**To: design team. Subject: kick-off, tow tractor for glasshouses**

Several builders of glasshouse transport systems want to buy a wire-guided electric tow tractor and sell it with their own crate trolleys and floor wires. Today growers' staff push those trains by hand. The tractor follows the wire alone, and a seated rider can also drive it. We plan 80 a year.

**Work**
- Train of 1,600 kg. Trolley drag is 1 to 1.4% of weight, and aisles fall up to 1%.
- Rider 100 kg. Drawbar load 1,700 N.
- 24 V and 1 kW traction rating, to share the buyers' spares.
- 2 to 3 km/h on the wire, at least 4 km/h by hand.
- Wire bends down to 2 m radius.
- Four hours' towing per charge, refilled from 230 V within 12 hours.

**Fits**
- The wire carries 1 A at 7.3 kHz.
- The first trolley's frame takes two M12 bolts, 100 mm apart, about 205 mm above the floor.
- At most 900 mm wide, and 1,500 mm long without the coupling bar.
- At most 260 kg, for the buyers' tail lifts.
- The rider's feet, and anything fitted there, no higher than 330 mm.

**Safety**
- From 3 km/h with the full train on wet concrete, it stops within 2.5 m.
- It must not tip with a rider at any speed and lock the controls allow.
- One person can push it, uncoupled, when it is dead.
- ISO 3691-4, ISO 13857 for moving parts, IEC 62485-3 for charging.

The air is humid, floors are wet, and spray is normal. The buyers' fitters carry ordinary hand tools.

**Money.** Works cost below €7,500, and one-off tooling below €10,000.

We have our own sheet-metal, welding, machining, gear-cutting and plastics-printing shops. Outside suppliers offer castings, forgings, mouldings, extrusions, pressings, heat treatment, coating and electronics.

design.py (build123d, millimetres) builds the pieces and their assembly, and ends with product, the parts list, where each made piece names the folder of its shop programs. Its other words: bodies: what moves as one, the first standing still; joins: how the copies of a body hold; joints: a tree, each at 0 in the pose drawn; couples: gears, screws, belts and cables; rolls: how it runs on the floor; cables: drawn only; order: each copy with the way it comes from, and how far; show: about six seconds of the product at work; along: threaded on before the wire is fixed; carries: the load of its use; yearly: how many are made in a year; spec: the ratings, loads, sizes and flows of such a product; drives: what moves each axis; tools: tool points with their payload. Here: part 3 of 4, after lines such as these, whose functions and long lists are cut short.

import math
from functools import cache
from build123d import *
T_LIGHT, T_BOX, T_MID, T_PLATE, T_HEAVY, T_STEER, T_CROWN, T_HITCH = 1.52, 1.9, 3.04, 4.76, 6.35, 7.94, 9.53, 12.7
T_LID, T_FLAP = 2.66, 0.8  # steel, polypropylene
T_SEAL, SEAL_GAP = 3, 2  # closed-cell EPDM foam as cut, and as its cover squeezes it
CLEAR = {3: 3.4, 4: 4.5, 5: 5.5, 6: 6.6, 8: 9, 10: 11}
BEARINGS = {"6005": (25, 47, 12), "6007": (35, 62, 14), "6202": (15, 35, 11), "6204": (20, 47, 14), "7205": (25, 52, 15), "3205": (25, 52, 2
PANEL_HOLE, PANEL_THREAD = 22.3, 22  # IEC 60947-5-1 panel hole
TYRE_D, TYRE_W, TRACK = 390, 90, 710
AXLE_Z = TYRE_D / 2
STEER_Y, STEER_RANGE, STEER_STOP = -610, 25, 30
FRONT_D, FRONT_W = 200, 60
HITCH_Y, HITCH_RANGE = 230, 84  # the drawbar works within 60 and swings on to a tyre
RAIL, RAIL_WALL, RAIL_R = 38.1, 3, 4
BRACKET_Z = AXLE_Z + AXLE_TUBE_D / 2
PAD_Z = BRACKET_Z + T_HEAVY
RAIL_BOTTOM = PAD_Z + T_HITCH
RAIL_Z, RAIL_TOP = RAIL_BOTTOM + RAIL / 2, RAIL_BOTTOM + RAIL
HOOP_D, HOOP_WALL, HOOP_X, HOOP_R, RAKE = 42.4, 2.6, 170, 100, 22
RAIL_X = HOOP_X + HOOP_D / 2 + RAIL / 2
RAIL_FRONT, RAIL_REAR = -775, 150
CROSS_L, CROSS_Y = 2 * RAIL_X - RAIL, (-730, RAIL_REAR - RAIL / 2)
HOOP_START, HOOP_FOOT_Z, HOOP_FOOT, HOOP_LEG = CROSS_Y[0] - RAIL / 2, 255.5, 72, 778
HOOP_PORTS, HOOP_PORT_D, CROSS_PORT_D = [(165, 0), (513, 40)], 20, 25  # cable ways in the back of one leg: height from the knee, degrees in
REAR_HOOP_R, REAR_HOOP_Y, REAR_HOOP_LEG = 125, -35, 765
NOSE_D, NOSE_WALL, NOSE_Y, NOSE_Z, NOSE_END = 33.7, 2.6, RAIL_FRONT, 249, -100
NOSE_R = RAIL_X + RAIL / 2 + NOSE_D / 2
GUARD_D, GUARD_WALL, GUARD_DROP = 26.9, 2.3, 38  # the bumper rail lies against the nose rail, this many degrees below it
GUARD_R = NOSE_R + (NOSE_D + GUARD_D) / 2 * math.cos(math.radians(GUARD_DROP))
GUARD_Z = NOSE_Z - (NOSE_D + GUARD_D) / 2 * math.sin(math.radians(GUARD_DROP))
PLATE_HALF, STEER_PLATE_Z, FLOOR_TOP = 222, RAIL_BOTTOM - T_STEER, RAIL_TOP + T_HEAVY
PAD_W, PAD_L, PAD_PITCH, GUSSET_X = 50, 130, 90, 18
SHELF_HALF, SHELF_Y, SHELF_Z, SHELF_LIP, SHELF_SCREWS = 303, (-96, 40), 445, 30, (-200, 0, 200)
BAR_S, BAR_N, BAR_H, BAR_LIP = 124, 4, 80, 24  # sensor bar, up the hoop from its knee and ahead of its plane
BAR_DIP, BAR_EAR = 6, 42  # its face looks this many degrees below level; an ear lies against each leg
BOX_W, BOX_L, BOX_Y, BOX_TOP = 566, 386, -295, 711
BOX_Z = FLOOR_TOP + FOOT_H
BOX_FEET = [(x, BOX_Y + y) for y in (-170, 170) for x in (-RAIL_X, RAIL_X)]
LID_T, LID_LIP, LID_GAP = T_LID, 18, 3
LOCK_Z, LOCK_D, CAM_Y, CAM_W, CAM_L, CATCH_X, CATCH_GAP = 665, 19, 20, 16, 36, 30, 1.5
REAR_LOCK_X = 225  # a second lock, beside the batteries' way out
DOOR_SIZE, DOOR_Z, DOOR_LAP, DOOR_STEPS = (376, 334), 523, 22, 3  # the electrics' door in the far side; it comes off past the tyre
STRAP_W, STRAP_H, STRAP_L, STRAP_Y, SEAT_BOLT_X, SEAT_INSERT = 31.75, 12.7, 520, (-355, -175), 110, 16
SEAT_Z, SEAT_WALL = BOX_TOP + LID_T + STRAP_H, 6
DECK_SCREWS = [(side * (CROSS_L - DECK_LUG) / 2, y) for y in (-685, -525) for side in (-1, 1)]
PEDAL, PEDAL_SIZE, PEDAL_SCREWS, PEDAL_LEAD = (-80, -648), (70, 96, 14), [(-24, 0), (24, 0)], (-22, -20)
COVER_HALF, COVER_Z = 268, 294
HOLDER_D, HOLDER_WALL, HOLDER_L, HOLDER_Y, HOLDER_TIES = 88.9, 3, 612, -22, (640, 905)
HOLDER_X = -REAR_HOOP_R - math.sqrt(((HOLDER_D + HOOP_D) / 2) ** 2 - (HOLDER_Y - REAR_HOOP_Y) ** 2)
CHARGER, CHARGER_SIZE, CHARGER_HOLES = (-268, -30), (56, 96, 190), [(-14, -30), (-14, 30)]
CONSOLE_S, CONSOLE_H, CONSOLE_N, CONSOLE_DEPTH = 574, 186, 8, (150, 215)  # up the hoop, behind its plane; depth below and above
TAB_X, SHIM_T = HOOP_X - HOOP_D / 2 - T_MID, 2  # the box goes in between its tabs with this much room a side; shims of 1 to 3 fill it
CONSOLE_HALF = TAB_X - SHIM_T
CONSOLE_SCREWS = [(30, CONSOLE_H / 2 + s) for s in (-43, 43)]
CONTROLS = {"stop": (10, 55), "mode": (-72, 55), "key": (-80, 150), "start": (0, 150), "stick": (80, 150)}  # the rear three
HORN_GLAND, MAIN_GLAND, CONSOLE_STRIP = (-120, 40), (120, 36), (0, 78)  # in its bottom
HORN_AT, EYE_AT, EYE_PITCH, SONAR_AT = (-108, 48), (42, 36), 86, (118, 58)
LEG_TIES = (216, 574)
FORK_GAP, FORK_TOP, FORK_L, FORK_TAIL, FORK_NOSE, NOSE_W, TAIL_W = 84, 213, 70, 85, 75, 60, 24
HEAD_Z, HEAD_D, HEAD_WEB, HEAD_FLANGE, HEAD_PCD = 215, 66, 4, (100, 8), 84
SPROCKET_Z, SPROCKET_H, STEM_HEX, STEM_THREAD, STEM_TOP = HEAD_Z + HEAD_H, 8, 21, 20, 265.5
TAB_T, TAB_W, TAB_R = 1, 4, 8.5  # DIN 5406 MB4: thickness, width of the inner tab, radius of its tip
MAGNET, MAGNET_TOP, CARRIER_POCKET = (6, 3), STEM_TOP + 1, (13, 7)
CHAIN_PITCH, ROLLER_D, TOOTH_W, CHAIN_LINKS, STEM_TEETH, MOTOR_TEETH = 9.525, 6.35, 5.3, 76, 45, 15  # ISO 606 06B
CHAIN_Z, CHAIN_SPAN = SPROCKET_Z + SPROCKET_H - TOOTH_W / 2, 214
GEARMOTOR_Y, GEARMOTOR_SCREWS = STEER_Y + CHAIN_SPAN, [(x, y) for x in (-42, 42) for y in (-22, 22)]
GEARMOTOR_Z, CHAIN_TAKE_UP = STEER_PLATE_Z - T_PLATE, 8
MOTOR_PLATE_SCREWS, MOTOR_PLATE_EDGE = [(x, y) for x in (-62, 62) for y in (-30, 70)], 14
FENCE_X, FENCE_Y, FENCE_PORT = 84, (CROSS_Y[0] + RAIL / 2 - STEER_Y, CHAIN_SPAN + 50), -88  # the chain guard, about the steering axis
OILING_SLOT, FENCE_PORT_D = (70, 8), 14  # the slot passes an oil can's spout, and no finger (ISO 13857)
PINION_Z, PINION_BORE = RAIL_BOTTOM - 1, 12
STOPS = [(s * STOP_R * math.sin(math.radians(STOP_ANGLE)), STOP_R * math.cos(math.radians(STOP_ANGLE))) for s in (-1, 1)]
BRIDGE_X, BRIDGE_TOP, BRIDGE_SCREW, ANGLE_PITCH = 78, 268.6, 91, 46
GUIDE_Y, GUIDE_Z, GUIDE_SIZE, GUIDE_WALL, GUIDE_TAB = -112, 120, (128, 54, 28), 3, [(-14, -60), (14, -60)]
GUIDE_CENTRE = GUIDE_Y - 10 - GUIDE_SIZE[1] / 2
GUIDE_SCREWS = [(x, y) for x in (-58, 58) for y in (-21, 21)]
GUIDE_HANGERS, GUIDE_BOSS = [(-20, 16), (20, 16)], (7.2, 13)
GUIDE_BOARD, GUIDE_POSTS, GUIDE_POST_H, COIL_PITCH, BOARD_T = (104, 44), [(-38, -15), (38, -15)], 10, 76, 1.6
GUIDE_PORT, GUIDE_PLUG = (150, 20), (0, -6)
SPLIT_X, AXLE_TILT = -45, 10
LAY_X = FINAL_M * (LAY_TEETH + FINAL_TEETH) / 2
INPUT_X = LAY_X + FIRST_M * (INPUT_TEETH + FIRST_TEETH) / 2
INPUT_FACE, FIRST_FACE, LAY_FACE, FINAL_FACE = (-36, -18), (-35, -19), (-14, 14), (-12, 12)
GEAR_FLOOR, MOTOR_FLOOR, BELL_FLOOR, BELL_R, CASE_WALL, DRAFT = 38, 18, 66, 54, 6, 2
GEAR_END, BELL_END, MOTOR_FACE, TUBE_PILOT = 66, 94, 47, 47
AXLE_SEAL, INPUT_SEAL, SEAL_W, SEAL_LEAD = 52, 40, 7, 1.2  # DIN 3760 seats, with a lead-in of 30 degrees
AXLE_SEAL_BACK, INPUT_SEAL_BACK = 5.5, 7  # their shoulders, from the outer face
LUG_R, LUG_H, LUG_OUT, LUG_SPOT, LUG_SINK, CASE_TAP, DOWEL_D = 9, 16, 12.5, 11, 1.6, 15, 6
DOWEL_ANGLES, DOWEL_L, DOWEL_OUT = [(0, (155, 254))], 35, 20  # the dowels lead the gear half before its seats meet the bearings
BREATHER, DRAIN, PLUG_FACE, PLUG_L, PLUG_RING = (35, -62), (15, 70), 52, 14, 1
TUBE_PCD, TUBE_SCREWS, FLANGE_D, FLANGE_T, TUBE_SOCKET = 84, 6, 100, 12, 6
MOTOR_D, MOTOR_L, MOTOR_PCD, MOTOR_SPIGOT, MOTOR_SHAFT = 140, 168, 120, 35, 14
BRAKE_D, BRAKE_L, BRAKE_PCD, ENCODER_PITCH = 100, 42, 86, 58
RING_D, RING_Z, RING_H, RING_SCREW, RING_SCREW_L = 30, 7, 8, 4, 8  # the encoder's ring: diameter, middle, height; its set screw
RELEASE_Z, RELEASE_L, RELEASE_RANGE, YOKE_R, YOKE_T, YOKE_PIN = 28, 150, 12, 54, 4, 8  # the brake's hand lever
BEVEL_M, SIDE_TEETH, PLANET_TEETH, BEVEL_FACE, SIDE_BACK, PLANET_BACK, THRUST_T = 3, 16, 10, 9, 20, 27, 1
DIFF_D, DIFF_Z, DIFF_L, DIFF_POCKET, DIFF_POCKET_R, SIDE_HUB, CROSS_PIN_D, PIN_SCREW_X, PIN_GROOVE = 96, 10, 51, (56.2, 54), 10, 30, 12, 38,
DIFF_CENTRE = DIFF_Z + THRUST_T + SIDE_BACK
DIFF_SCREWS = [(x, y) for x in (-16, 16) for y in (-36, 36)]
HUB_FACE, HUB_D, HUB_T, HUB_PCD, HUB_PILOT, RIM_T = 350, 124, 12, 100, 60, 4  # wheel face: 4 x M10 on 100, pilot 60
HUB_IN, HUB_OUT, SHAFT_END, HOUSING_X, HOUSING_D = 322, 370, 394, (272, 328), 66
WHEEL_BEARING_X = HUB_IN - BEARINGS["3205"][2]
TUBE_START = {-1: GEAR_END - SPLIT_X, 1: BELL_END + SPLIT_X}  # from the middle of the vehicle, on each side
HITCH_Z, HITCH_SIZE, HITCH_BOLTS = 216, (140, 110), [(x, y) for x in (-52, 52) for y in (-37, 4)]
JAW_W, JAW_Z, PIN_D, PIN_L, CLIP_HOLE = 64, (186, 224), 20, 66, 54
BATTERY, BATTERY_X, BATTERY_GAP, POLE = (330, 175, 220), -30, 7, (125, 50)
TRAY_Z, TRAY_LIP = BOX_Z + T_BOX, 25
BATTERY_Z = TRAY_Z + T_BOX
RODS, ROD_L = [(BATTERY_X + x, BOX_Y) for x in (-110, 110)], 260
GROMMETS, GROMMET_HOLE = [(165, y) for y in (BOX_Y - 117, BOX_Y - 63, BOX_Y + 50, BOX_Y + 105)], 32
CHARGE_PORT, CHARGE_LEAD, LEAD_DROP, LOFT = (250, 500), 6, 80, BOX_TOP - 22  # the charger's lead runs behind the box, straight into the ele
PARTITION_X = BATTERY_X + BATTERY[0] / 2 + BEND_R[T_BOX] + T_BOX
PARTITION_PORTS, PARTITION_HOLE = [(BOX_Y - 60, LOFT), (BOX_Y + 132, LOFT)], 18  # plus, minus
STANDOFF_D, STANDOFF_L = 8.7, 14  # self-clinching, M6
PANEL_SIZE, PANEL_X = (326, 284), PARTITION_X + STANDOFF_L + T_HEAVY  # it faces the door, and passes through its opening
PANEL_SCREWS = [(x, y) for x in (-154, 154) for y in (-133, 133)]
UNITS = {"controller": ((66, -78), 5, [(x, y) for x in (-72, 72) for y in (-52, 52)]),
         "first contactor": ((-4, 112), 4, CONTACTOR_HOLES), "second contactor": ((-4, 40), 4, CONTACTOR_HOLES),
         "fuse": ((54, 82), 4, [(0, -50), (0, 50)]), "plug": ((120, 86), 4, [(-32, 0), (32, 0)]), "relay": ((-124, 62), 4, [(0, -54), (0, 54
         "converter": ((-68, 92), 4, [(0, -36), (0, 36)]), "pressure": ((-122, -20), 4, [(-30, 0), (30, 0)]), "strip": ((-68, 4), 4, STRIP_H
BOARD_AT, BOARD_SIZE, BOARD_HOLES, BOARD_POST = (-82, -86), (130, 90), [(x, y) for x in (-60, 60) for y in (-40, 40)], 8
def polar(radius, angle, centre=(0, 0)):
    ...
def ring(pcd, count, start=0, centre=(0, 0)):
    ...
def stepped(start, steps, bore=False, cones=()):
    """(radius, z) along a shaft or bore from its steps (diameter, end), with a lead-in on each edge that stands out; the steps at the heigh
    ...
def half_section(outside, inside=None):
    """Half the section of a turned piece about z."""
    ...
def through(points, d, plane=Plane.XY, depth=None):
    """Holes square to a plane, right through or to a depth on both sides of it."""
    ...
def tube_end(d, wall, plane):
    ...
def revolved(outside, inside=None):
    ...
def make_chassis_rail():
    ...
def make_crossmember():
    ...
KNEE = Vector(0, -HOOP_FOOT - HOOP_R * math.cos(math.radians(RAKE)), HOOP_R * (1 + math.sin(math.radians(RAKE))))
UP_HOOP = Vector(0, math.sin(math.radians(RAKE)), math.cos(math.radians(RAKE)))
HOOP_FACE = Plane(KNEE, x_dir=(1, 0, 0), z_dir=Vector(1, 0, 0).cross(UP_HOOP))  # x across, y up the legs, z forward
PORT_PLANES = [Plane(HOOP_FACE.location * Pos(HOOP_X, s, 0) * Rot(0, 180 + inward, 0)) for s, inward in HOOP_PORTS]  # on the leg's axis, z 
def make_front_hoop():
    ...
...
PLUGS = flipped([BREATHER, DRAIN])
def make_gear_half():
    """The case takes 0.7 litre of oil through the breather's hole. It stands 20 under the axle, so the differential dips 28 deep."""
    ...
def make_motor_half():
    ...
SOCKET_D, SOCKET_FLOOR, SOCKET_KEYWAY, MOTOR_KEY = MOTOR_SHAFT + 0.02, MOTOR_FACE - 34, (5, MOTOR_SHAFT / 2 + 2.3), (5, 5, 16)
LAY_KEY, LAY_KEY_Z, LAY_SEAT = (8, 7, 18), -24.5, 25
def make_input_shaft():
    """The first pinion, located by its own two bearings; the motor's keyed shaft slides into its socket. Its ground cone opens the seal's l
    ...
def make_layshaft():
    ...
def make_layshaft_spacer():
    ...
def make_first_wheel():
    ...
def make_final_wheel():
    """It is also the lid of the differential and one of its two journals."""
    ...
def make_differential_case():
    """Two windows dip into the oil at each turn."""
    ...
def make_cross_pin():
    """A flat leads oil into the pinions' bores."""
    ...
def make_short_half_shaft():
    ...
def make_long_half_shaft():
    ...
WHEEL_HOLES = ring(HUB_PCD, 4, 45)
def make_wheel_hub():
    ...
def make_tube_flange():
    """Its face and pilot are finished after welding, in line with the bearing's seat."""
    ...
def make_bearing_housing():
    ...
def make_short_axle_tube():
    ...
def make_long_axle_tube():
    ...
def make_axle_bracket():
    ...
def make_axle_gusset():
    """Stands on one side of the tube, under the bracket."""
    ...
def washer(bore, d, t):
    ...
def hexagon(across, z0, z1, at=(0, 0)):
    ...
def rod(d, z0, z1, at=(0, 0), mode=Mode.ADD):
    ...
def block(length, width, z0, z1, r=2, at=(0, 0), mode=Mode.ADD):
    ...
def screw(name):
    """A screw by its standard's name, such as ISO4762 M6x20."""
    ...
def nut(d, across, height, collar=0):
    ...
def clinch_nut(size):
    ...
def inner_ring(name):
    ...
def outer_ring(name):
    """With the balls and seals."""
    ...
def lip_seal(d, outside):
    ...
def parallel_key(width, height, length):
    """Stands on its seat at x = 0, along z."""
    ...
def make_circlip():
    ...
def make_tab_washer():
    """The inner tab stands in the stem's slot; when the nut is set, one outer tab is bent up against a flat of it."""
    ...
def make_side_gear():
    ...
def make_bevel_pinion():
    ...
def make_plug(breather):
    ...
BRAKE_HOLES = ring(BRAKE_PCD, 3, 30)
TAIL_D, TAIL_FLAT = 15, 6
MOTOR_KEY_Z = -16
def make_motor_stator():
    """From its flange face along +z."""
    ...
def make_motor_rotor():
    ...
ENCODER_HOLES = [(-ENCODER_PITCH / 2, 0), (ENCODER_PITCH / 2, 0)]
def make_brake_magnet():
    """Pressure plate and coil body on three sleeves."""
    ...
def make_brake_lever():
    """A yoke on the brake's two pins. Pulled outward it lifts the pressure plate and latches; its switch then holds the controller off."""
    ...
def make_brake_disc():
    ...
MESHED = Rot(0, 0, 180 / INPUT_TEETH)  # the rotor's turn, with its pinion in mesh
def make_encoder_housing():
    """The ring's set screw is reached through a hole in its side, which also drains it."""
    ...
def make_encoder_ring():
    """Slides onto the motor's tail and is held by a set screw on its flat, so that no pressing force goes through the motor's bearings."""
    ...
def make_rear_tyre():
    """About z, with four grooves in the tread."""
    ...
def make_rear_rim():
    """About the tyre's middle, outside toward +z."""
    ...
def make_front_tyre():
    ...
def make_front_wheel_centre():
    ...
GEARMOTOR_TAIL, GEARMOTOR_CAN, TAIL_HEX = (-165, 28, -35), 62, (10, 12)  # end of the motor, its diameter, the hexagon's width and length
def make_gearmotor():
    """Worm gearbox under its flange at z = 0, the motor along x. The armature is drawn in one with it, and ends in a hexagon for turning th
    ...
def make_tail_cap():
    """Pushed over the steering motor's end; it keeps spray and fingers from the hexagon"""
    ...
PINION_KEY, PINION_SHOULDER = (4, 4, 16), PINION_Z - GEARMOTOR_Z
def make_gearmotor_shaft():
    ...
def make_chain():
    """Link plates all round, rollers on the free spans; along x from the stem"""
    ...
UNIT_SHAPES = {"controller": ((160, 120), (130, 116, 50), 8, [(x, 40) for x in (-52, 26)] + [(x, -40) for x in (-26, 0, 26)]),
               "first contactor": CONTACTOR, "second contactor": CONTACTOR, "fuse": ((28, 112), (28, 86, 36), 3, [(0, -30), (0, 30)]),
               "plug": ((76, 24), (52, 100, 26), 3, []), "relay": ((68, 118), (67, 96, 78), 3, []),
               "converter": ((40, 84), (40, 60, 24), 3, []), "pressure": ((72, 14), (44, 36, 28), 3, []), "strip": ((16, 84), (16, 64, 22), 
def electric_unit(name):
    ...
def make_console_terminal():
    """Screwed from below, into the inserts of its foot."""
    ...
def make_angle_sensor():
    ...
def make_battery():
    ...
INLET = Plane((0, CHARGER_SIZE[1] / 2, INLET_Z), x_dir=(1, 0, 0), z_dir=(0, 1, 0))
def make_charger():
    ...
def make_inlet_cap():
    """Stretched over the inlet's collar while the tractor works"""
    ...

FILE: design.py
def make_pedal():
    length, width, height = PEDAL_SIZE
    with BuildPart() as pedal:
        block(length, width, 0, height, 12)
        fillet(pedal.edges().group_by(Axis.Z)[-1], 6)
        through(PEDAL_SCREWS, 4, depth=9)
    return pedal.part


def panel_device(head, stem=PANEL_THREAD, depth=30):
    """A switch or lamp for a panel hole: head is its outline in front of the panel."""
    return revolved([(stem / 2, -depth), (stem / 2, 0), *head])


def make_lamp():
    with BuildPart() as lamp:
        add(panel_device([(31, 0), (31, 10), (28, 10), (27, 36)]))
        fillet(lamp.edges().group_by(Axis.Z)[-1], 14)
    return lamp.part


def make_stop_button():
    return panel_device([(24, 0), (24, 2), (15, 2), (15, 16), (10, 16), (10, 20), (20, 22), (20, 30), (16, 34), (8, 36)])


def make_mode_switch():
    return panel_device([(14, 0), (14, 6), (9, 10), (9, 18), (3, 20), (3, 42), (5, 46), (5, 52), (2, 54)])


def make_push_button():
    return panel_device([(15, 0), (15, 8), (11, 8), (11, 11)])


def make_key_switch():
    with BuildPart() as switch:
        add(panel_device([(15, 0), (15, 8), (9, 12)]))
        with Locations((0, 0, 19)):
            Cylinder(10, 2.5, rotation=(0, 90, 0))
    return switch.part


def make_joystick():
    return panel_device([(17, 0), (17, 4), (10, 10), (4, 14), (4, 18), (10, 22), (10, 30), (6, 34)])


def make_horn():
    return panel_device([(12, 0), (14, 4), (40, 10), (40, 18), (36, 20), (33, 17), (30, 24), (14, 30), (12, 27), (6, 27), (6, 34)], 8, 14)


def make_sonar():
    return panel_device([(13, 0), (13, 4), (10, 4), (10, 32)], 18, 26)


EYE_HOLES = [(-EYE_PITCH / 2, 0), (EYE_PITCH / 2, 0)]


def make_obstacle_sensor():
    with BuildPart() as sensor:
        block(120, 42, 0, 26, 5)
        for y in (-12, 0, 12):
            block(108, 8, 24, 26, 3, (0, y), Mode.SUBTRACT)
        through(EYE_HOLES, 4, depth=9)
    return sensor.part


def make_gland():
    with BuildPart() as gland:
        revolve(half_section([(6, -8), (6, 5.5), (8.3, 5.5), (8.3, 16), (6, 22)]), Axis.Z)
        hexagon(15, 0, 3.5)
        through([(0, 0)], 7)
    return gland.part


MAIN_GLAND_L = 28


def make_main_gland():
    with BuildPart() as gland:
        revolve(half_section([(10, -9), (10, 7), (12, 7), (12, MAIN_GLAND_L - 6), (9, MAIN_GLAND_L)]), Axis.Z)
        hexagon(24, 0, 4.5)
        through([(0, 0)], 13)
    return gland.part


def make_shim():
    """Slides over its screw from behind."""
    with BuildPart() as shim:
        block(28, 22, 0, SHIM_T, 3, (3, 0))
        block(30 + CLEAR[5], CLEAR[5], 0, SHIM_T, 2.7, (-15, 0), Mode.SUBTRACT)
    return shim.part


def make_hoop_grommet():
    """Its lips follow the tube, which lies along y."""
    lip, wall = 1.5, 1.8
    with BuildPart() as tube:
        extrude(tube_end(HOOP_D, HOOP_WALL, Plane.XZ), HOOP_PORT_D, both=True)
        through([(0, 0)], HOOP_PORT_D)
    with BuildPart() as liner:
        extrude(tube_end(HOOP_D + 2 * lip, HOOP_WALL + 2 * lip, Plane.XZ), HOOP_PORT_D, both=True)
        rod(HOOP_PORT_D + 2 * lip, 0, HOOP_D, mode=Mode.INTERSECT)
        add(tube.part, mode=Mode.SUBTRACT)
        through([(0, 0)], HOOP_PORT_D - 2 * wall)
    return liner.part


def grommet(hole, grip, lip, wall):
    r = hole / 2
    return revolved([(r + lip / 3, -lip), (r + lip, 0), (r, 0), (r, grip), (r + lip, grip), (r + lip / 3, grip + lip)], [(r - wall, -lip), (r - wall, grip + lip)])


def make_cable_sleeve():
    """Lines both walls of the crossmember"""
    r = CROSS_PORT_D / 2
    return revolved([(r, -RAIL - 2), (r, 0), (r + 2.5, 0), (r + 2.5, 2)], [(r - 1.5, -RAIL - 2), (r - 1.5, 2)])


PLUG_HEAD, PLUG_SHANK = 4, 12


def round_plug(d, wall):
    """Closes a tube's end at z = 0"""
    r = d / 2 - wall + 0.02
    return revolved([(r - 1, -PLUG_SHANK), (r, 2 - PLUG_SHANK), (r, 0), (d / 2, 0), (d / 2, PLUG_HEAD / 2), (d / 2 - 2, PLUG_HEAD)], [(r - 2.5, -PLUG_SHANK), (r - 2.5, 1), (0, 1), (0, PLUG_HEAD)])


def make_rail_plug():
    with BuildPart() as plug:
        block(RAIL, RAIL, 0, PLUG_HEAD, RAIL_R)
        fillet(plug.edges().group_by(Axis.Z)[-1], 2)
        block(RAIL - 2 * RAIL_WALL + 0.04, RAIL - 2 * RAIL_WALL + 0.04, -PLUG_SHANK, 0, RAIL_R - RAIL_WALL)
        block(RAIL - 2 * RAIL_WALL - 5, RAIL - 2 * RAIL_WALL - 5, -PLUG_SHANK, 1, 1, mode=Mode.SUBTRACT)
    return plug.part


def make_lock_body():
    with BuildPart() as body:
        with BuildSketch():
            Ellipse(20, 28)
        extrude(amount=4)
        rod(24, 4, 8)
        rod(LOCK_D, 2 - CAM_Y, 0)
        through([(0, 0)], 13.1)
    return body.part

def make_lock_plug():
    with BuildPart() as plug:
        revolve(half_section([(8, -CAM_Y), (8, 1.9 - CAM_Y), (6.5, 1.9 - CAM_Y), (6.5, 8.1), (8, 8.1), (8, 10)]), Axis.Z)
        block(8, 8, 0.2 - CAM_Y - T_MID, -CAM_Y, 1)
        rod(5, -CAM_Y - T_MID, 8 - CAM_Y, mode=Mode.SUBTRACT)
        block(2, 9, 2, 10, 0.5, mode=Mode.SUBTRACT)
    return plug.part


def make_lock_cam():
    with BuildPart() as cam:
        with BuildSketch():
            with Locations(((CAM_L - CAM_W / 2) / 2, 0)):
                RectangleRounded(CAM_L + CAM_W / 2, CAM_W, 4)
            Rectangle(8.2, 8.2, mode=Mode.SUBTRACT)
        extrude(amount=T_MID)
    return cam.part


def make_hitch_clip():
    """An R-clip: its straight leg goes through the pin, the other springs round it."""
    with BuildPart() as clip:
        with BuildLine() as path:
            Line((22, 0), (-26, 0))
            TangentArc((-26, 0), (-26, 12), tangent=(-1, 0))
            Spline((-26, 12), (-13, 7), (0, 11.7), (13, 6), (22, 9), tangents=((1, 0), (1, 0.6)))
        with BuildSketch(Plane.YZ.offset(22)):
            Circle(1.5)
        sweep(path=path.wire())
    return clip.part


def cable_tie(r1, r2, apart, width):
    """Drawn tight round two rounds that lie along z."""
    with BuildPart() as tie:
        extrude(hull([(0, r1 + 1.4), (apart, r2 + 1.4)]), width / 2, both=True)
        extrude(hull([(0, r1), (apart, r2)]), width, both=True, mode=Mode.SUBTRACT)
    return tie.part


EDGE_R, EDGE_OFFSET, EDGE_TAIL, CHAMBER = 23, (6, -5), 30, polar(21, -25)


def make_safety_edge():
    """A rubber profile, clipped and glued to the bumper rail. Its air chamber is plugged at both ends; one plug takes the hose."""
    with BuildPart() as edge:
        with BuildSketch(Plane.XZ) as section:
            with Locations((GUARD_R, 0)):
                with Locations(EDGE_OFFSET):
                    Circle(EDGE_R)
                Circle(GUARD_D / 2, mode=Mode.SUBTRACT)
                with Locations(CHAMBER):
                    Circle(5, mode=Mode.SUBTRACT)
                with Locations(Rot(0, 0, 180 - GUARD_DROP)):
                    with Locations((4, 0)):
                        Rectangle(40, 80, align=(Align.MIN, Align.CENTER), mode=Mode.SUBTRACT)
        revolve(axis=Axis((0, 0, 0), (0, 0, -1)), revolution_arc=180)
        for end in (section.sketch, Rot(0, 0, 180) * section.sketch):
            extrude(end, EDGE_TAIL, dir=(0, 1, 0))
        with Locations(*[(side * (GUARD_R + CHAMBER[0]), EDGE_TAIL - 4, CHAMBER[1]) for side in (-1, 1)]):
            Cylinder(6, 8, rotation=(90, 0, 0))
        through([(GUARD_R + CHAMBER[0], CHAMBER[1])], 5, Plane.XZ.offset(-EDGE_TAIL), 9)
    return edge.part


# ================================================================ places
def facing(origin, z, x=None):
    """A place with its z axis that way."""
    return Plane(origin, x_dir=x or ((0, 1, 0) if abs(z[0]) > 0.9 else (1, 0, 0)), z_dir=z).location


def spots(place, points, z=0, turn=Location()):
    return [place * Pos(x, y, z) * turn for x, y in points]


OVER, WORLD = Rot(180, 0, 0), Location()
SIDES = (-1, 1)
HOOP = Pos(0, HOOP_START, HOOP_FOOT_Z)
LEGS = HOOP * HOOP_FACE.location
PORTS = [HOOP * port.location for port in PORT_PLANES]
BAR = LEGS * Pos(0, BAR_S, BAR_N) * Rot(RAKE + BAR_DIP, 0, 0)
CONSOLE = HOOP * facing(KNEE + UP_HOOP * CONSOLE_S, tuple(UP_HOOP)) * Pos(0, CONSOLE_N, 0)
CONSOLE_TOP, CONSOLE_UNDER = CONSOLE * CONSOLE_ROOF.location, CONSOLE * CONSOLE_SOLE.location
LAMP = CONSOLE * facing((0, 0, CONSOLE_H / 2), (0, -1, 0))
DEVICES = [*spots(CONSOLE_TOP, CONTROLS.values()), LAMP]
MOUNTS = [CONSOLE * facing((side * CONSOLE_HALF, n, s), (side, 0, 0)) for side in SIDES for n, s in CONSOLE_SCREWS]
HATCH = CONSOLE * CONSOLE_BACK.location * BACK_WINDOW.location * OVER
MAIN_ENTRY = CONSOLE_UNDER * Pos(*MAIN_GLAND) * OVER
TERMINAL = CONSOLE_UNDER * Pos(*CONSOLE_STRIP, T_LIGHT) * Rot(0, 0, 90)
STEER = Pos(0, STEER_Y, 0)
FORK = STEER * Pos(0, 0, FORK_TOP)
FRONT_HUB = [facing((0, STEER_Y, FRONT_D / 2), (side, 0, 0)) for side in SIDES]
GUIDE = STEER * Pos(0, GUIDE_CENTRE, GUIDE_Z - GUIDE_SIZE[2])
GUIDE_LID = GUIDE * Pos(0, 0, GUIDE_SIZE[2] + GUIDE_WALL)
GEARMOTOR = Pos(0, GEARMOTOR_Y, GEARMOTOR_Z)
BRIDGE = STEER * Rot(0, 0, -90)
CASE = facing((SPLIT_X, 0, AXLE_Z), (1, 0, 0), (0, *polar(1, 180 + AXLE_TILT)))
LAY = CASE * Pos(LAY_X, 0, 0)
INPUT = CASE * Pos(INPUT_X, 0, 0)
MOTOR = INPUT * Pos(0, 0, MOTOR_FACE)
BRAKE = MOTOR * Pos(0, 0, MOTOR_L)
RELEASE = BRAKE * Pos(0, 0, RELEASE_Z)
ENCODER = BRAKE * Pos(0, 0, BRAKE_L)
RING_LOCK = ENCODER * MESHED * facing((TAIL_FLAT + RING_SCREW_L, 0, RING_Z), (1, 0, 0))
DIFF = CASE * Pos(0, 0, DIFF_CENTRE)
SIDE_GEARS = [DIFF * OVER, DIFF]
PLANETS = [DIFF * Rot(0, 90 * side, 0) for side in SIDES]
AXLE = [CASE * Pos(0, 0, -SPLIT_X) * turn for turn in (OVER, WORLD)]  # z outward from the middle of the vehicle
TUBES = [place * Pos(0, 0, TUBE_START[side]) for place, side in zip(AXLE, SIDES)]
PAD_BOLTS = [(side * RAIL_X, y) for side in SIDES for y in (-PAD_PITCH / 2, PAD_PITCH / 2)]
HITCH = facing((0, RAIL_REAR, HITCH_Z), (0, 1, 0), (-1, 0, 0))
PIN = Pos(0, HITCH_Y, JAW_Z[1] + T_HITCH)
BOX = Pos(0, BOX_Y, BOX_Z)
LOCK_WALLS = [Pos(0, BOX_Y - BOX_L / 2, 0), Pos(REAR_LOCK_X, BOX_Y + BOX_L / 2, 0) * Rot(0, 0, 180)]
LOCKS = [wall * facing((0, 0, LOCK_Z), (0, -1, 0)) for wall in LOCK_WALLS]
UNLOCKED = [place * Rot(0, 0, 90) for place in LOCKS]
PANEL, DOOR = (facing((x, BOX_Y, DOOR_Z), (1, 0, 0)) for x in (PANEL_X, BOX_W / 2))
BATTERIES = [Pos(BATTERY_X, BOX_Y, BATTERY_Z) * Rot(0, 0, turn) * Pos(0, -(BATTERY[1] + BATTERY_GAP) / 2, 0) for turn in (0, 180)]
CLAMP_TOP = BATTERY_Z + BATTERY[2] + T_MID
DECK_TOP = RAIL_TOP + T_MID
GLANDS = [(GUIDE_LID * Pos(*GUIDE_PLUG), GUIDE_WALL), (CONSOLE_UNDER * Pos(*HORN_GLAND) * OVER, T_LIGHT),
          (facing((CHARGE_PORT[0], BOX_Y + BOX_L / 2, CHARGE_PORT[1]), (0, 1, 0)), T_BOX), (STEER * Pos(*GUIDE_PORT, STEER_PLATE_Z) * OVER, T_STEER)]
LEAD_TIE = Vector(REAR_HOOP_R, REAR_HOOP_Y - (HOOP_D + CHARGE_LEAD) / 2, CHARGE_PORT[1] + LEAD_DROP / 2)  # the charger's lead comes down the rear hoop's far leg
HOLDER_TURN = math.degrees(math.atan2(REAR_HOOP_Y - HOLDER_Y, -REAR_HOOP_R - HOLDER_X))


def unit_place(name):
    return PANEL * Pos(*UNITS[name][0], 0)


# Screws into metal go in with medium threadlocker, and the case halves close on anaerobic flange sealant; neither is drawn
SCREWS = {"Fork bolt": "ISO4017 M10x20", "Head screw": "ISO4762 M6x16", "Gearmotor screw": "ISO4762 M6x14", "Tension screw": "ISO4762 M6x14",
          "Sprocket screw": "ISO4762 M5x10", "Bridge screw": "ISO4762 M5x8", "Angle screw": "ISO7380 M3x6",
          "Guide bracket screw": "ISO4762 M5x10", "Guide lid screw": "TAPPING 2.9x13", "Guide hanger screw": "TAPPING 2.9x13", "Guide board screw": "TAPPING 2.9x9.5", "Case screw": "ISO4762 M6x30",
          "Flange screw": "ISO4762 M6x25", "Motor bolt": "ISO4762 M6x180", "Brake screw": "ISO4762 M5x50", "Encoder screw": "ISO4762 M3x8", "Ring screw": f"ISO4026 M{RING_SCREW}x{RING_SCREW_L}",
          "Differential screw": "ISO4017 M8x35", "Pin screw": "ISO4026 M6x16", "Wheel bolt": "ISO4017 M10x16", "Axle bolt": "ISO4017 M10x25", "Hitch bolt": "ISO4017 M10x25",
          "Box screw": "ISO4762 M6x20", "Battery rod": "ROD M6x260", "Panel screw": "ISO7380 M6x16", "Door screw": "ISO7380 M5x10", "Controller screw": "ISO4762 M5x14", "Unit screw": "ISO4762 M4x10",
          "Board screw": "ISO4762 M3x16", "Seat screw": "ISO4762 M6x30", "Cam screw": "ISO7380 M5x10", "Deck screw": "ISO7380 M6x10", "Pedal screw": "ISO7380 M4x10",
          "Cover screw": "ISO7380 M5x10", "Charger screw": "ISO4762 M5x10", "Console screw": "ISO7380 M5x10",
          "Console cover screw": "ISO7380 M4x8", "Terminal screw": "ISO7380 M4x8", "Card screw": "ISO7380 M4x8", "Sensor screw": "ISO7380 M4x10"}


def screws(name, places):
    return [place * screw(SCREWS[name]) for place in places]


def copies(piece, places):
    return [place * piece for place in places]


def along(places, z, turn=WORLD):
    return [place * Pos(0, 0, z) * turn for place in places]


if __name__ == "__main__":
    carrier_bearings = [CASE * OVER * Pos(0, 0, GEAR_FLOOR), CASE * Pos(0, 0, BELL_FLOOR)]
    lay_bearings = [LAY * OVER * Pos(0, 0, GEAR_FLOOR), LAY * Pos(0, 0, MOTOR_FLOOR)]
    stem_bearings = [STEER * Pos(0, 0, z) for z in (HEAD_Z, SPROCKET_Z - BEARINGS["7205"][2])]
    front_bearings = along(FRONT_HUB, FRONT_W / 2 - BEARINGS["6204"][2])
    assembly = Compound(children=[
        *copies(make_chassis_rail(), [Pos(side * RAIL_X, 0, RAIL_Z) for side in SIDES]),  # Chassis rail
        *copies(make_crossmember(), [Pos(0, y, RAIL_Z) for y in CROSS_Y]),  # Crossmember
        STEER * Pos(0, 0, STEER_PLATE_Z) * make_steering_plate(),  # Steering plate-1
        Pos(0, 0, RAIL_TOP) * make_floor_plate(),  # Floor plate-1
        HOOP * make_front_hoop(),  # Front hoop-1
        Pos(0, REAR_HOOP_Y, RAIL_TOP + REAR_HOOP_LEG) * Rot(-90, 0, 0) * make_rear_hoop(),  # Rear hoop-1
        Pos(0, NOSE_Y, NOSE_Z) * make_nose_rail(),  # Nose rail-1
        Pos(0, NOSE_Y, GUARD_Z) * make_bumper_rail(),  # Bumper rail-1
        *copies(make_chain_guard(), [STEER * Pos(0, 0, RAIL_Z) * Rot(0, turn, 0) for turn in (0, 180)]),  # Chain guard
        *copies(grommet(FENCE_PORT_D, T_MID, 1.5, 1.8), [STEER * facing((side * (FENCE_X - T_MID), FENCE_PORT, RAIL_Z), (side, 0, 0)) for side in (1, -1)]),  # Guard grommet
        *copies(make_deck_lug(), spots(WORLD, DECK_SCREWS, RAIL_TOP - T_HEAVY)),  # Deck lug
        *copies(make_stop_pin(), spots(STEER, STOPS, STEER_PLATE_Z)),  # Stop pin
        *copies(make_axle_pad(), [Pos(side * RAIL_X, 0, PAD_Z) for side in SIDES]),  # Axle pad
        HITCH * make_hitch_plate(),  # Hitch plate-1
        Pos(0, 0, SHELF_Z) * make_shelf(),  # Shelf-1
        *copies(clinch_nut(5), [facing((x, SHELF_Y[1] - T_MID, SHELF_Z - 20), (0, -1, 0)) for x in SHELF_SCREWS]),  # Shelf nut
        BAR * make_sensor_bar(),  # Sensor bar-1
        *copies(make_console_tab(), [CONSOLE * facing((x, 0, 0), (1, 0, 0)) for x in (-TAB_X - T_MID, TAB_X)]),  # Console tab
        Pos(0, NOSE_Y, GUARD_Z) * make_safety_edge(),  # Safety edge-1
        *copies(make_rail_plug(), [facing((side * RAIL_X, RAIL_REAR, RAIL_Z), (0, 1, 0)) for side in SIDES]),  # Rail plug
        *copies(round_plug(NOSE_D, NOSE_WALL), [facing((side * NOSE_R, NOSE_END, NOSE_Z), (0, 1, 0)) for side in SIDES]),  # Nose plug
        *copies(round_plug(GUARD_D, GUARD_WALL), [facing((side * GUARD_R, NOSE_END, GUARD_Z), (0, 1, 0)) for side in SIDES]),  # Bumper plug
        *copies(round_plug(HOOP_D, HOOP_WALL), spots(WORLD, [(side * REAR_HOOP_R, REAR_HOOP_Y) for side in SIDES], RAIL_TOP, OVER)),  # Hoop plug
        facing((HOOP_X, CROSS_Y[0] + RAIL / 2, RAIL_Z), (0, 1, 0)) * make_cable_sleeve(),  # Cable sleeve-1
        *copies(make_hoop_grommet(), PORTS),  # Hoop grommet

        STEER * Pos(0, 0, HEAD_Z) * make_head_tube(),  # Head tube-1
        *screws("Head screw", spots(STEER, HEAD_SCREWS, RAIL_BOTTOM)),  # Head screw
        FORK * make_fork_crown(),  # Fork crown-1
        *copies(make_fork_cheek(), [facing((x, STEER_Y, FRONT_D / 2), (1, 0, 0)) for x in (-FORK_HALF, FORK_GAP / 2)]),  # Fork cheek
        FORK * make_stem(),  # Stem-1
        *copies(inner_ring("7205"), stem_bearings),  # Stem bearing inner
        *copies(outer_ring("7205"), stem_bearings),  # Stem bearing outer
        STEER * Pos(0, 0, SPROCKET_Z) * make_stem_sprocket(),  # Stem sprocket-1
        STEER * Pos(0, 0, SPROCKET_Z + SPROCKET_H) * make_tab_washer(),  # Tab washer-1
        STEER * Pos(0, 0, SPROCKET_Z + SPROCKET_H + TAB_T) * Rot(0, 0, 30) * make_locknut(),  # Locknut-1
        STEER * Pos(0, 0, MAGNET_TOP) * make_magnet_carrier(),  # Magnet carrier-1
        STEER * Pos(0, 0, MAGNET_TOP - MAGNET[1]) * revolved(stepped(0, [MAGNET])),  # Stem magnet-1
        FRONT_HUB[1] * make_front_tyre(),  # Front tyre-1
        FRONT_HUB[1] * make_front_wheel_centre(),  # Front wheel centre-1
        *copies(inner_ring("6204"), front_bearings),  # Front bearing inner
        *copies(outer_ring("6204"), front_bearings),  # Front bearing outer
        front_bearings[0] * OVER * make_bearing_spacer(),  # Bearing spacer-1
        *copies(make_wheel_spacer(), along(FRONT_HUB, FRONT_W / 2)),  # Wheel spacer
        FRONT_HUB[1] * make_front_axle(),  # Front axle-1
        *screws("Fork bolt", along(FRONT_HUB, FORK_HALF)),  # Fork bolt
        GEARMOTOR * make_gearmotor(),  # Steering gearmotor-1
        GEARMOTOR * make_gearmotor_shaft(),  # Gearmotor shaft-1
        GEARMOTOR * facing(GEARMOTOR_TAIL, (-1, 0, 0)) * make_tail_cap(),  # Tail cap-1
        *screws("Gearmotor screw", spots(GEARMOTOR, GEARMOTOR_SCREWS, T_PLATE)),  # Gearmotor screw
        GEARMOTOR * make_motor_plate(),  # Motor plate-1
        *copies(washer(6.4, 12, 1.6), spots(GEARMOTOR, MOTOR_PLATE_SCREWS, 0, OVER)),  # Tension washer
        *screws("Tension screw", spots(GEARMOTOR, MOTOR_PLATE_SCREWS, -1.6, OVER)),  # Tension screw
        GEARMOTOR * Pos(PINION_BORE / 2 - 2.5, 0, PINION_SHOULDER + 9) * parallel_key(*PINION_KEY),  # Sprocket key-1
        Pos(0, GEARMOTOR_Y, PINION_Z) * make_motor_sprocket(),  # Motor sprocket-1
        Pos(0, GEARMOTOR_Y, PINION_Z + PINION_RIM[1]) * washer(5.3, 20, 1.5),  # Sprocket washer-1
        *screws("Sprocket screw", [Pos(0, GEARMOTOR_Y, PINION_Z + PINION_RIM[1] + 1.5)]),  # Sprocket screw
        STEER * Pos(0, 0, CHAIN_Z) * Rot(0, 0, 90) * make_chain(),  # Chain-1
        BRIDGE * Pos(0, 0, RAIL_BOTTOM) * make_sensor_bridge(),  # Sensor bridge-1
        *screws("Bridge screw", spots(BRIDGE, [(-BRIDGE_SCREW, 0), (BRIDGE_SCREW, 0)], RAIL_BOTTOM + T_BOX)),  # Bridge screw
        *copies(clinch_nut(3), spots(BRIDGE, ring(ANGLE_PITCH, 2), BRIDGE_TOP - T_BOX, OVER)),  # Bridge nut
        BRIDGE * Pos(0, 0, BRIDGE_TOP) * make_angle_sensor(),  # Angle sensor-1
        *screws("Angle screw", spots(BRIDGE, ring(ANGLE_PITCH, 2), BRIDGE_TOP + 2)),  # Angle screw
        FORK * make_guide_bracket(),  # Guide bracket-1
        *screws("Guide bracket screw", spots(FORK, GUIDE_TAB, T_MID)),  # Guide bracket screw
        GUIDE * make_guide_housing(),  # Guide housing-1
        GUIDE * Pos(0, 0, GUIDE_POST_H) * make_guide_board(),  # Guide board-1
        *screws("Guide board screw", spots(GUIDE, GUIDE_POSTS, GUIDE_POST_H + BOARD_T)),  # Guide board screw
        GUIDE_LID * make_guide_lid(),  # Guide lid-1
        *screws("Guide lid screw", spots(GUIDE_LID, GUIDE_SCREWS)),  # Guide lid screw
        *screws("Guide hanger screw", spots(GUIDE_LID, GUIDE_HANGERS, T_MID)),  # Guide hanger screw
        *copies(make_gland(), [place for place, _ in GLANDS]),  # Gland
        *copies(nut(12, 18, 6), [place * Pos(0, 0, -t) * OVER for place, t in GLANDS[:-1]]),  # Gland nut

        CASE * make_motor_half(),  # Motor half-1
        CASE * OVER * make_gear_half(),  # Gear half-1
        *copies(revolved(stepped(0, [(DOWEL_D, DOWEL_L)])), spots(CASE, DOWELS, -DOWEL_OUT)),  # Case dowel
        *screws("Case screw", spots(CASE * OVER, LUGS, LUG_H - LUG_SINK)),  # Case screw
        CASE * OVER * Pos(*PLUGS[0], PLUG_FACE + PLUG_RING) * make_plug(True),  # Breather-1
        CASE * OVER * Pos(*PLUGS[1], PLUG_FACE + PLUG_RING) * make_plug(False),  # Drain plug-1
        *copies(washer(10.2, 14, PLUG_RING), spots(CASE * OVER, PLUGS, PLUG_FACE)),  # Sealing ring
        INPUT * MESHED * make_input_shaft(),  # Input shaft-1
        INPUT * OVER * Pos(0, 0, GEAR_FLOOR) * inner_ring("6202"),  # Pinion bearing inner-1
        INPUT * OVER * Pos(0, 0, GEAR_FLOOR) * outer_ring("6202"),  # Pinion bearing outer-1
        INPUT * Pos(0, 0, MOTOR_FLOOR) * inner_ring("6005"),  # Input bearing inner-1
        INPUT * Pos(0, 0, MOTOR_FLOOR) * outer_ring("6005"),  # Input bearing outer-1
        MOTOR * Pos(0, 0, -INPUT_SEAL_BACK - SEAL_W) * lip_seal(25, INPUT_SEAL),  # Input seal-1
        LAY * make_layshaft(),  # Layshaft-1
        LAY * Pos(LAY_SEAT / 2 - 4, 0, LAY_KEY_Z) * parallel_key(*LAY_KEY),  # Layshaft key-1
        LAY * make_first_wheel(),  # First wheel-1
        LAY * Pos(0, 0, -GEAR_FLOOR) * make_layshaft_spacer(),  # Layshaft spacer-1
        *copies(inner_ring("6204"), lay_bearings),  # Layshaft bearing inner
        *copies(outer_ring("6204"), lay_bearings),  # Layshaft bearing outer
        CASE * make_final_wheel(),  # Final wheel-1
        CASE * make_differential_case(),  # Differential case-1
        *screws("Differential screw", spots(CASE, DIFF_SCREWS, FINAL_FACE[0], OVER)),  # Differential screw
        PLANETS[1] * make_cross_pin(),  # Cross pin-1
        *screws("Pin screw", [DIFF * Pos(PIN_SCREW_X, 0, -PIN_GROOVE[0] / 2 - 16) * OVER]),  # Pin screw
        *copies(make_side_gear(), SIDE_GEARS),  # Side gear
        *copies(washer(SIDE_HUB + 0.2, 42, THRUST_T - 0.05), along(SIDE_GEARS, SIDE_BACK + 0.05)),  # Side washer
        *copies(make_bevel_pinion(), PLANETS),  # Bevel pinion
        *copies(washer(CROSS_PIN_D + 0.1, 24, THRUST_T), along(PLANETS, PLANET_BACK + 0.1)),  # Pinion washer
        *copies(inner_ring("6007"), carrier_bearings),  # Carrier bearing inner
        *copies(outer_ring("6007"), carrier_bearings),  # Carrier bearing outer
        *copies(lip_seal(25, AXLE_SEAL), along(TUBES, -AXLE_SEAL_BACK - SEAL_W)),  # Axle seal
        *copies(make_tube_flange(), TUBES),  # Tube flange
        *screws("Flange screw", [place for tube in TUBES for place in spots(tube, TUBE_HOLES, FLANGE_T)]),  # Flange screw
        TUBES[0] * Pos(0, 0, FLANGE_T - TUBE_SOCKET) * make_short_axle_tube(),  # Short axle tube-1
        TUBES[1] * Pos(0, 0, FLANGE_T - TUBE_SOCKET) * make_long_axle_tube(),  # Long axle tube-1
        *copies(make_bearing_housing(), AXLE),  # Bearing housing
        *copies(make_axle_bracket(), [Pos(side * RAIL_X, 0, BRACKET_Z) for side in SIDES]),  # Axle bracket
        *copies(make_axle_gusset(), [facing((side * (RAIL_X + GUSSET_X), 0, AXLE_Z), (way, 0, 0), (0, way, 0)) for side in SIDES for way in SIDES]),  # Axle gusset
        *copies(washer(10.5, 20, 2), spots(WORLD, PAD_BOLTS, BRACKET_Z, OVER)),  # Axle washer
        *screws("Axle bolt", spots(WORLD, PAD_BOLTS, BRACKET_Z - 2, OVER)),  # Axle bolt
        AXLE[0] * make_short_half_shaft(),  # Short half shaft-1
        AXLE[1] * make_long_half_shaft(),  # Long half shaft-1
        *copies(inner_ring("3205"), along(AXLE, WHEEL_BEARING_X)),  # Wheel bearing inner
        *copies(outer_ring("3205"), along(AXLE, WHEEL_BEARING_X)),  # Wheel bearing outer
        *copies(make_circlip(), along(AXLE, HUB_IN)),  # Circlip
        *copies(make_wheel_hub(), AXLE),  # Wheel hub
        *copies(washer(17, 30, 3), along(AXLE, HUB_OUT)),  # Hub washer
        *copies(nut(16, 24, 14.8, 4.8), along(AXLE, HUB_OUT + 3)),  # Hub nut
        *copies(make_rear_rim(), along(AXLE, TRACK / 2)),  # Rear rim
        *copies(make_rear_tyre(), along(AXLE, TRACK / 2)),  # Rear tyre
        *screws("Wheel bolt", [place for end in AXLE for place in spots(end, WHEEL_HOLES, HUB_FACE + RIM_T)]),  # Wheel bolt
        MOTOR * make_motor_stator(),  # Motor stator-1
        MOTOR * MESHED * make_motor_rotor(),  # Motor rotor-1
        MOTOR * MESHED * Pos(MOTOR_SHAFT / 2 - 3, 0, MOTOR_KEY_Z) * parallel_key(*MOTOR_KEY),  # Motor key-1
        *screws("Motor bolt", spots(CASE, MOTOR_HOLES, MOTOR_FACE + MOTOR_L)),  # Motor bolt
        BRAKE * make_brake_magnet(),  # Brake magnet-1
        BRAKE * MESHED * make_brake_disc(),  # Brake disc-1
        RELEASE * make_brake_lever(),  # Brake lever-1
        *screws("Brake screw", spots(BRAKE, BRAKE_HOLES, BRAKE_L)),  # Brake screw
        ENCODER * make_encoder_housing(),  # Encoder housing-1
        ENCODER * MESHED * make_encoder_ring(),  # Encoder ring-1
        *screws("Ring screw", [RING_LOCK]),  # Ring screw
        *screws("Encoder screw", spots(ENCODER, ENCODER_HOLES, 3)),  # Encoder screw

        HITCH * Pos(0, 0, T_HITCH) * make_clevis_back(),  # Clevis back-1
        *copies(make_clevis_jaw(), [Pos(0, HITCH_Y, z) for z in JAW_Z]),  # Clevis jaw
        *screws("Hitch bolt", spots(HITCH, HITCH_BOLTS, 2 * T_HITCH)),  # Hitch bolt
        PIN * make_hitch_pin(),  # Hitch pin-1
        PIN * Pos(0, 0, -CLIP_HOLE) * make_hitch_clip(),  # Hitch clip-1
        Pos(0, HITCH_Y, JAW_Z[0] + T_HITCH) * make_drawbar(),  # Drawbar-1

        *copies(make_box_foot(), spots(WORLD, BOX_FEET + RODS, FLOOR_TOP)),  # Box foot
        BOX * make_box_wall(),  # Box wall-1
        BOX * make_box_floor(),  # Box floor-1
        *screws("Box screw", spots(WORLD, BOX_FEET, TRAY_Z)),  # Box screw
        *copies(grommet(GROMMET_HOLE, T_BOX, 2, 4), spots(WORLD, GROMMETS, BOX_Z)),  # Grommet

        Pos(BATTERY_X, BOX_Y, TRAY_Z) * make_battery_tray(),  # Battery tray-1
        facing((PARTITION_X, BOX_Y, TRAY_Z), (1, 0, 0)) * make_partition(),  # Partition-1
        *copies(grommet(PARTITION_HOLE, T_BOX, 2, 4.4), [facing((PARTITION_X, y, z), (1, 0, 0)) for y, z in PARTITION_PORTS]),  # Partition grommet
        *copies(make_battery(), BATTERIES),  # Battery
        Pos(BATTERY_X, BOX_Y, CLAMP_TOP - T_MID) * make_battery_clamp(),  # Battery clamp-1
        *screws("Battery rod", spots(WORLD, RODS, RAIL_TOP - 3 + ROD_L)),  # Battery rod
        *copies(nut(6, 10, 5.2, 1.8), spots(WORLD, RODS, CLAMP_TOP)),  # Rod nut
        PANEL * make_electric_panel(),  # Electric panel-1
        *copies(washer(6, STANDOFF_D, STANDOFF_L), spots(PANEL, PANEL_SCREWS, PARTITION_X - PANEL_X)),  # Panel standoff
        *screws("Panel screw", spots(PANEL, PANEL_SCREWS)),  # Panel screw
        unit_place("controller") * electric_unit("controller"),  # Traction controller-1
        *copies(electric_unit("first contactor"), [unit_place("first contactor"), unit_place("second contactor")]),  # Main contactor
        unit_place("fuse") * electric_unit("fuse"),  # Main fuse-1
        unit_place("plug") * electric_unit("plug"),  # Battery plug-1
        unit_place("relay") * electric_unit("relay"),  # Safety relay-1
        unit_place("converter") * electric_unit("converter"),  # Converter-1
        unit_place("pressure") * electric_unit("pressure"),  # Pressure switch-1
        unit_place("strip") * electric_unit("strip"),  # Panel terminal-1
        *screws("Controller screw", spots(PANEL, unit_screws("controller"), UNIT_SHAPES["controller"][2])),  # Controller screw
        *screws("Unit screw", spots(PANEL, [at for name in list(UNITS)[1:] for at in unit_screws(name)], 3)),  # Unit screw
        *copies(washer(3.2, 6, BOARD_POST), spots(PANEL, BOARD_POSTS)),  # Board spacer
        PANEL * Pos(*BOARD_AT, BOARD_POST) * make_control_board(),  # Control board-1
        *screws("Board screw", spots(PANEL, BOARD_POSTS, BOARD_POST + BOARD_T)),  # Board screw
        *copies(clinch_nut(5), spots(DOOR, DOOR_SCREWS, -T_BOX, OVER)),  # Door nut
        DOOR * Pos(0, 0, SEAL_GAP - T_SEAL) * make_door_seal(),  # Door seal-1
        DOOR * Pos(0, 0, SEAL_GAP) * make_box_door(),  # Box door-1
        *screws("Door screw", spots(DOOR, DOOR_SCREWS, SEAL_GAP + T_BOX)),  # Door screw
        *copies(make_lock_body(), LOCKS),  # Lock body
        *copies(make_lock_plug(), UNLOCKED),  # Lock plug
        *copies(nut(LOCK_D, 22, 4), along(LOCKS, -T_BOX, OVER)),  # Lock nut
        *copies(make_lock_cam(), along(UNLOCKED, -CAM_Y, OVER)),  # Lock cam
        *copies(washer(5.3, 15, 1.2), along(LOCKS, -CAM_Y - T_MID, OVER)),  # Cam washer
        *screws("Cam screw", along(LOCKS, -CAM_Y - T_MID - 1.2, OVER)),  # Cam screw
        Pos(0, BOX_Y, BOX_TOP + LID_T) * Rot(0, 180, 0) * make_lid(),  # Lid-1
        *copies(make_lid_catch(), [wall * Pos(CATCH_X, CAM_Y + 12, BOX_TOP) for wall in LOCK_WALLS]),  # Lid catch
        *copies(make_seat_strap(), [Pos(0, y, SEAT_Z - STRAP_H / 2) for y in STRAP_Y]),  # Seat strap
        Pos(0, BOX_Y, SEAT_Z) * make_seat(),  # Seat-1
        *screws("Seat screw", spots(Pos(0, BOX_Y, BOX_TOP), SEAT_BOLTS, 0, OVER)),  # Seat screw

        Pos(0, DECK_MID, RAIL_TOP) * make_deck(),  # Deck-1
        *screws("Deck screw", spots(WORLD, DECK_SCREWS, DECK_TOP)),  # Deck screw
        Pos(*PEDAL, DECK_TOP) * make_pedal(),  # Foot switch-1
        *screws("Pedal screw", spots(Pos(0, DECK_MID, RAIL_TOP), PEDAL_HOLES, 0, OVER)),  # Pedal screw
        Pos(0, 0, COVER_Z) * make_drive_cover(),  # Drive cover-1
        *screws("Cover screw", [facing((x, SHELF_Y[1] + T_MID, SHELF_Z - 20), (0, 1, 0)) for x in SHELF_SCREWS]),  # Cover screw
        Pos(*CHARGER, SHELF_Z) * make_charger(),  # Charger-1
        Pos(*CHARGER, SHELF_Z) * INLET.location * make_inlet_cap(),  # Inlet cap-1
        *screws("Charger screw", spots(Pos(*CHARGER, SHELF_Z - T_MID), CHARGER_HOLES, 0, OVER)),  # Charger screw
        Pos(HOLDER_X, HOLDER_Y, SHELF_Z) * make_holder_tube(),  # Holder tube-1
        *copies(cable_tie(HOLDER_D / 2, HOOP_D / 2, (HOLDER_D + HOOP_D) / 2, 12), [Location((HOLDER_X, HOLDER_Y, z), HOLDER_TURN) for z in HOLDER_TIES]),  # Holder strap
        Location((LEAD_TIE.X, REAR_HOOP_Y, LEAD_TIE.Z), -90) * cable_tie(HOOP_D / 2, CHARGE_LEAD / 2, REAR_HOOP_Y - LEAD_TIE.Y, 5),  # Lead tie-1
        *copies(cable_tie(HOOP_D / 2, 2.5, HOOP_D / 2 + 2.5, 5), [HOOP * facing(KNEE + UP_HOOP * s, tuple(UP_HOOP)) * Location((-HOOP_X, 0, 0), 90) for s in LEG_TIES]),  # Cable tie

        CONSOLE * make_console_body(),  # Console body-1
        CONSOLE * CONSOLE_BACK.location * make_console_back(),  # Console back-1
        *copies(clinch_nut(5), along(MOUNTS, -T_LIGHT, OVER)),  # Console nut
        *copies(make_shim(), MOUNTS),  # Console shim
        *screws("Console screw", along(MOUNTS, SHIM_T + T_MID)),  # Console screw
        *copies(clinch_nut(4), spots(HATCH, COVER_SCREWS, -T_LIGHT, OVER)),  # Console cover nut
        HATCH * Pos(0, 0, SEAL_GAP - T_SEAL) * make_console_seal(),  # Console seal-1
        HATCH * Pos(0, 0, SEAL_GAP) * make_console_cover(),  # Console cover-1
        *screws("Console cover screw", spots(HATCH, COVER_SCREWS, SEAL_GAP + T_LIGHT)),  # Console cover screw
        MAIN_ENTRY * make_main_gland(),  # Main gland-1
        MAIN_ENTRY * Pos(0, 0, -T_LIGHT) * OVER * nut(20, 26, 6),  # Main gland nut-1
        TERMINAL * make_console_terminal(),  # Console terminal-1
        *screws("Terminal screw", spots(CONSOLE_UNDER, STRIP_SCREWS, 0, OVER)),  # Terminal screw
        CONSOLE_UNDER * make_card_panel(),  # Card panel-1
        *copies(clinch_nut(4), spots(CONSOLE_UNDER, CARD_SCREWS, T_LIGHT)),  # Card nut
        *copies(washer(4.3, 9, 0.8), spots(CONSOLE_UNDER, CARD_SCREWS, -T_FLAP, OVER)),  # Card washer
        *screws("Card screw", spots(CONSOLE_UNDER, CARD_SCREWS, -T_FLAP - 0.8, OVER)),  # Card screw
        DEVICES[0] * make_stop_button(),  # Emergency stop-1
        DEVICES[1] * make_mode_switch(),  # Mode switch-1
        DEVICES[2] * make_key_switch(),  # Key switch-1
        DEVICES[3] * make_push_button(),  # Start button-1
        DEVICES[4] * make_joystick(),  # Joystick-1
        DEVICES[5] * make_lamp(),  # Warning lamp-1
        *copies(nut(PANEL_THREAD, 27, 5), along(DEVICES, -T_LIGHT, OVER)),  # Panel nut
        BAR * Pos(*HORN_AT, 0) * make_horn(),  # Horn-1
        BAR * Pos(*HORN_AT, -T_MID) * OVER * nut(8, 13, 6.8, 2.4),  # Horn nut-1
        BAR * Pos(*EYE_AT, 0) * make_obstacle_sensor(),  # Obstacle sensor-1
        *screws("Sensor screw", spots(BAR * Pos(*EYE_AT, 0), EYE_HOLES, -T_MID, OVER)),  # Sensor screw
        BAR * Pos(*SONAR_AT, 0) * make_sonar(),  # Ultrasonic sensor-1
        BAR * Pos(*SONAR_AT, -T_MID) * OVER * nut(18, 24, 4),  # Sensor nut-1
    ])


# ================================================================ product
WHITE, BLUE, CREAM, BLACK, ZINC, STEEL = "#ebe5d3 paint", "#0a4a94 paint", "#d9ccb0 paint", "black plastic", "zinc steel", "steel"
S235, S355, C45, GEAR_STEEL, ALLOY, SHEET_AL = "mild steel S235", "structural steel S355", "steel C45", "case-hardening steel 16MnCr5", "alloy steel 42CrMo4", "aluminium 5052-H32"
MADE = [
    (S235, WHITE, ["Chassis rail", "Crossmember", "Chain guard", "Deck lug", "Front hoop", "Rear hoop", "Nose rail", "Bumper rail", "Stop pin", "Axle pad",
                   "Hitch plate", "Shelf", "Sensor bar", "Console tab", "Seat strap"]),
    (S355, WHITE, ["Steering plate", "Floor plate"]),
    (S235, BLUE, ["Box wall", "Box floor", "Battery tray", "Partition", "Lid", "Lid catch", "Drive cover", "Console body", "Console back", "Console cover"]),
    ("steel DC01", BLUE, ["Box door"]),
    (S235, ZINC, ["Head tube", "Motor plate", "Fork cheek", "Wheel spacer", "Bearing spacer", "Battery clamp", "Lock cam", "Axle bracket", "Axle gusset", "Clevis back", "Clevis jaw", "Drawbar"]),
    (S355, ZINC, ["Fork crown", "Stem", "Tube flange", "Short axle tube", "Long axle tube", "Bearing housing"]),
    (C45, ZINC, ["Front axle", "Locknut", "Stem sprocket", "Motor sprocket", "Wheel hub", "Hitch pin"]),
    (C45, STEEL, ["Differential case", "Layshaft spacer"]),
    (GEAR_STEEL, STEEL, ["Input shaft", "Layshaft", "First wheel", "Final wheel", "Cross pin"]),
    (ALLOY, STEEL, ["Short half shaft", "Long half shaft"]),
    ("aluminium A356", "#45474a paint", ["Motor half", "Gear half"]),
    (SHEET_AL, "aluminium", ["Sensor bridge", "Electric panel"]),
    (SHEET_AL, "black paint", ["Guide bracket"]),
    (SHEET_AL, CREAM, ["Deck"]),
    ("PP", "#e6e6e4 plastic", ["Card panel"]),
    ("aluminium 6061-T6", "aluminium", ["Box foot", "Magnet carrier"]),
    ("foam", "black rubber", ["Door seal", "Console seal"]),
    ("ASA", BLACK, ["Guide housing", "Guide lid"]),
    ("PVC", "#dccfb0 plastic", ["Holder tube"]),
    ("FR4", "green plastic", ["Control board", "Guide board"]),
]
STANDARD = {**{name: size for name, size in SCREWS.items() if name != "Motor bolt"}, "Gland": "GLAND M12", "Gland nut": "ISO4035 M12x1.5", "Bridge nut": "CLINCH M3", "Card nut": "CLINCH M4", "Console nut": "CLINCH M5",
            "Console cover nut": "CLINCH M4", "Door nut": "CLINCH M5", "Panel standoff": f"STANDOFF M6x{STANDOFF_L}",
            "Shelf nut": "CLINCH M5", "Tension washer": "ISO7089 M6", "Card washer": "ISO7089 M4",
            "Case dowel": f"ISO2338 {DOWEL_D}x{DOWEL_L}", "Axle washer": "ISO7089 M10", "Hub washer": "ISO7089 M16", "Hub nut": "ISO10511 M16x1.5", "Rod nut": "ISO7040 M6", "Horn nut": "ISO7040 M8",
            **{f"{name} bearing {half}": f"BEARING {size}" for half in ("inner", "outer")
               for name, size in (("Pinion", 6202), ("Input", 6005), ("Layshaft", 6204))}}


def thread(male, d, pitch, z0, z1, points=((0, 0),)):
    return [{"male": male, "d": d, "pitch": pitch, "from": [x, y, z0], "to": [x, y, z1]} for x, y in points]


def bought(name, finish, material, grams=None, threads=None):
    return {"bought": name, "finish": finish, "material": material, **({"grams": grams} if grams else {}), **({"threads": threads} if threads else {})}


MOTOR_NAME = "induction motor 24 V 1 kW 2150 rpm, 4.4 N m, 11 N m peak, with thermistor"
GEARMOTOR_NAME = f"DC motor 24 V 60 W with 50:1 worm gear, 10 N m at 30 rpm, 20 N m peak, sealed second shaft end with a {TAIL_HEX[0]} mm hexagon"
BRAKE_NAME = "spring-applied brake 24 V 25 W, set to 4 N m, with latching hand release and its switch"
PANEL_STEM = thread(True, PANEL_THREAD, 1, 0, -14)
UNITS_BOUGHT = {
    "Safety edge": bought("pneumatic safety edge, EPDM profile with air chamber, 900 long", "#2c2c2e rubber", "rubber EPDM", 900),
    "Motor bolt": bought("motor tie bolt M6 x 180, socket head", ZINC, "steel", None, thread(True, 6, 1, -156, -180)),
    "Tab washer": bought("tab washer DIN 5406 MB4", STEEL, "steel"),
    "Front tyre": bought("solid rubber wheel 200 x 60, 250 kg", "black rubber", "rubber", 750),
    "Front wheel centre": bought("solid rubber wheel 200 x 60, 250 kg", "aluminium", "aluminium", 900),
    "Steering gearmotor": bought(GEARMOTOR_NAME, "dark grey paint", "aluminium", 2000, thread(False, 6, 1, 0, -10, GEARMOTOR_SCREWS)),
    "Gearmotor shaft": bought(GEARMOTOR_NAME, STEEL, "steel", 250, thread(False, 5, 0.8, PINION_SHOULDER + PINION_RIM[1] - 0.4, PINION_SHOULDER + PINION_RIM[1] - 12.4)),
    "Sprocket key": bought("parallel key DIN 6885 A 4x4x16", STEEL, "steel"),
    "Layshaft key": bought("parallel key DIN 6885 A 8x7x18", STEEL, "steel"),
    "Motor key": bought("parallel key DIN 6885 A 5x5x16", STEEL, "steel"),
    "Sprocket washer": bought("mudguard washer 5.3 x 20 x 1.5", ZINC, "steel"),
    "Tail cap": bought(f"push-on cap for a {GEARMOTOR_CAN} mm tube", "black rubber", "rubber EPDM"),
    "Chain": bought(f"roller chain 06B-1, {CHAIN_LINKS} links", "blackened steel", "steel", 300),
    "Angle sensor": bought("two-channel absolute magnetic angle sensor 5 V, crossed outputs of 0.5 to 4.5 V, potted", BLACK, "PBT-GF30", 20),
    "Stem magnet": bought(f"disc magnet {MAGNET[0]} x {MAGNET[1]}, NdFeB N35H, magnetised across its diameter, nickel plated", "chrome", "magnet NdFeB", 0.6),
    "Breather": bought("breather plug M10", "brass", "brass", None, thread(True, 10, 1.5, 0, -PLUG_L)),
    "Drain plug": bought("drain plug M10", ZINC, "steel", None, thread(True, 10, 1.5, 0, -PLUG_L)),
    "Sealing ring": bought("sealing ring DIN 7603 A 10x14x1", "copper", "copper"),
    "Input seal": bought("lip seal DIN 3760 25x40x7 NBR", "black rubber", "rubber NBR", 10),
    "Axle seal": bought("lip seal DIN 3760 25x52x7 NBR", "black rubber", "rubber NBR", 18),
    "Side gear": bought("differential bevel gear, module 3, 16 teeth, hardened, splined bore", STEEL, "steel"),
    "Bevel pinion": bought("differential bevel pinion, module 3, 10 teeth, hardened", STEEL, "steel"),
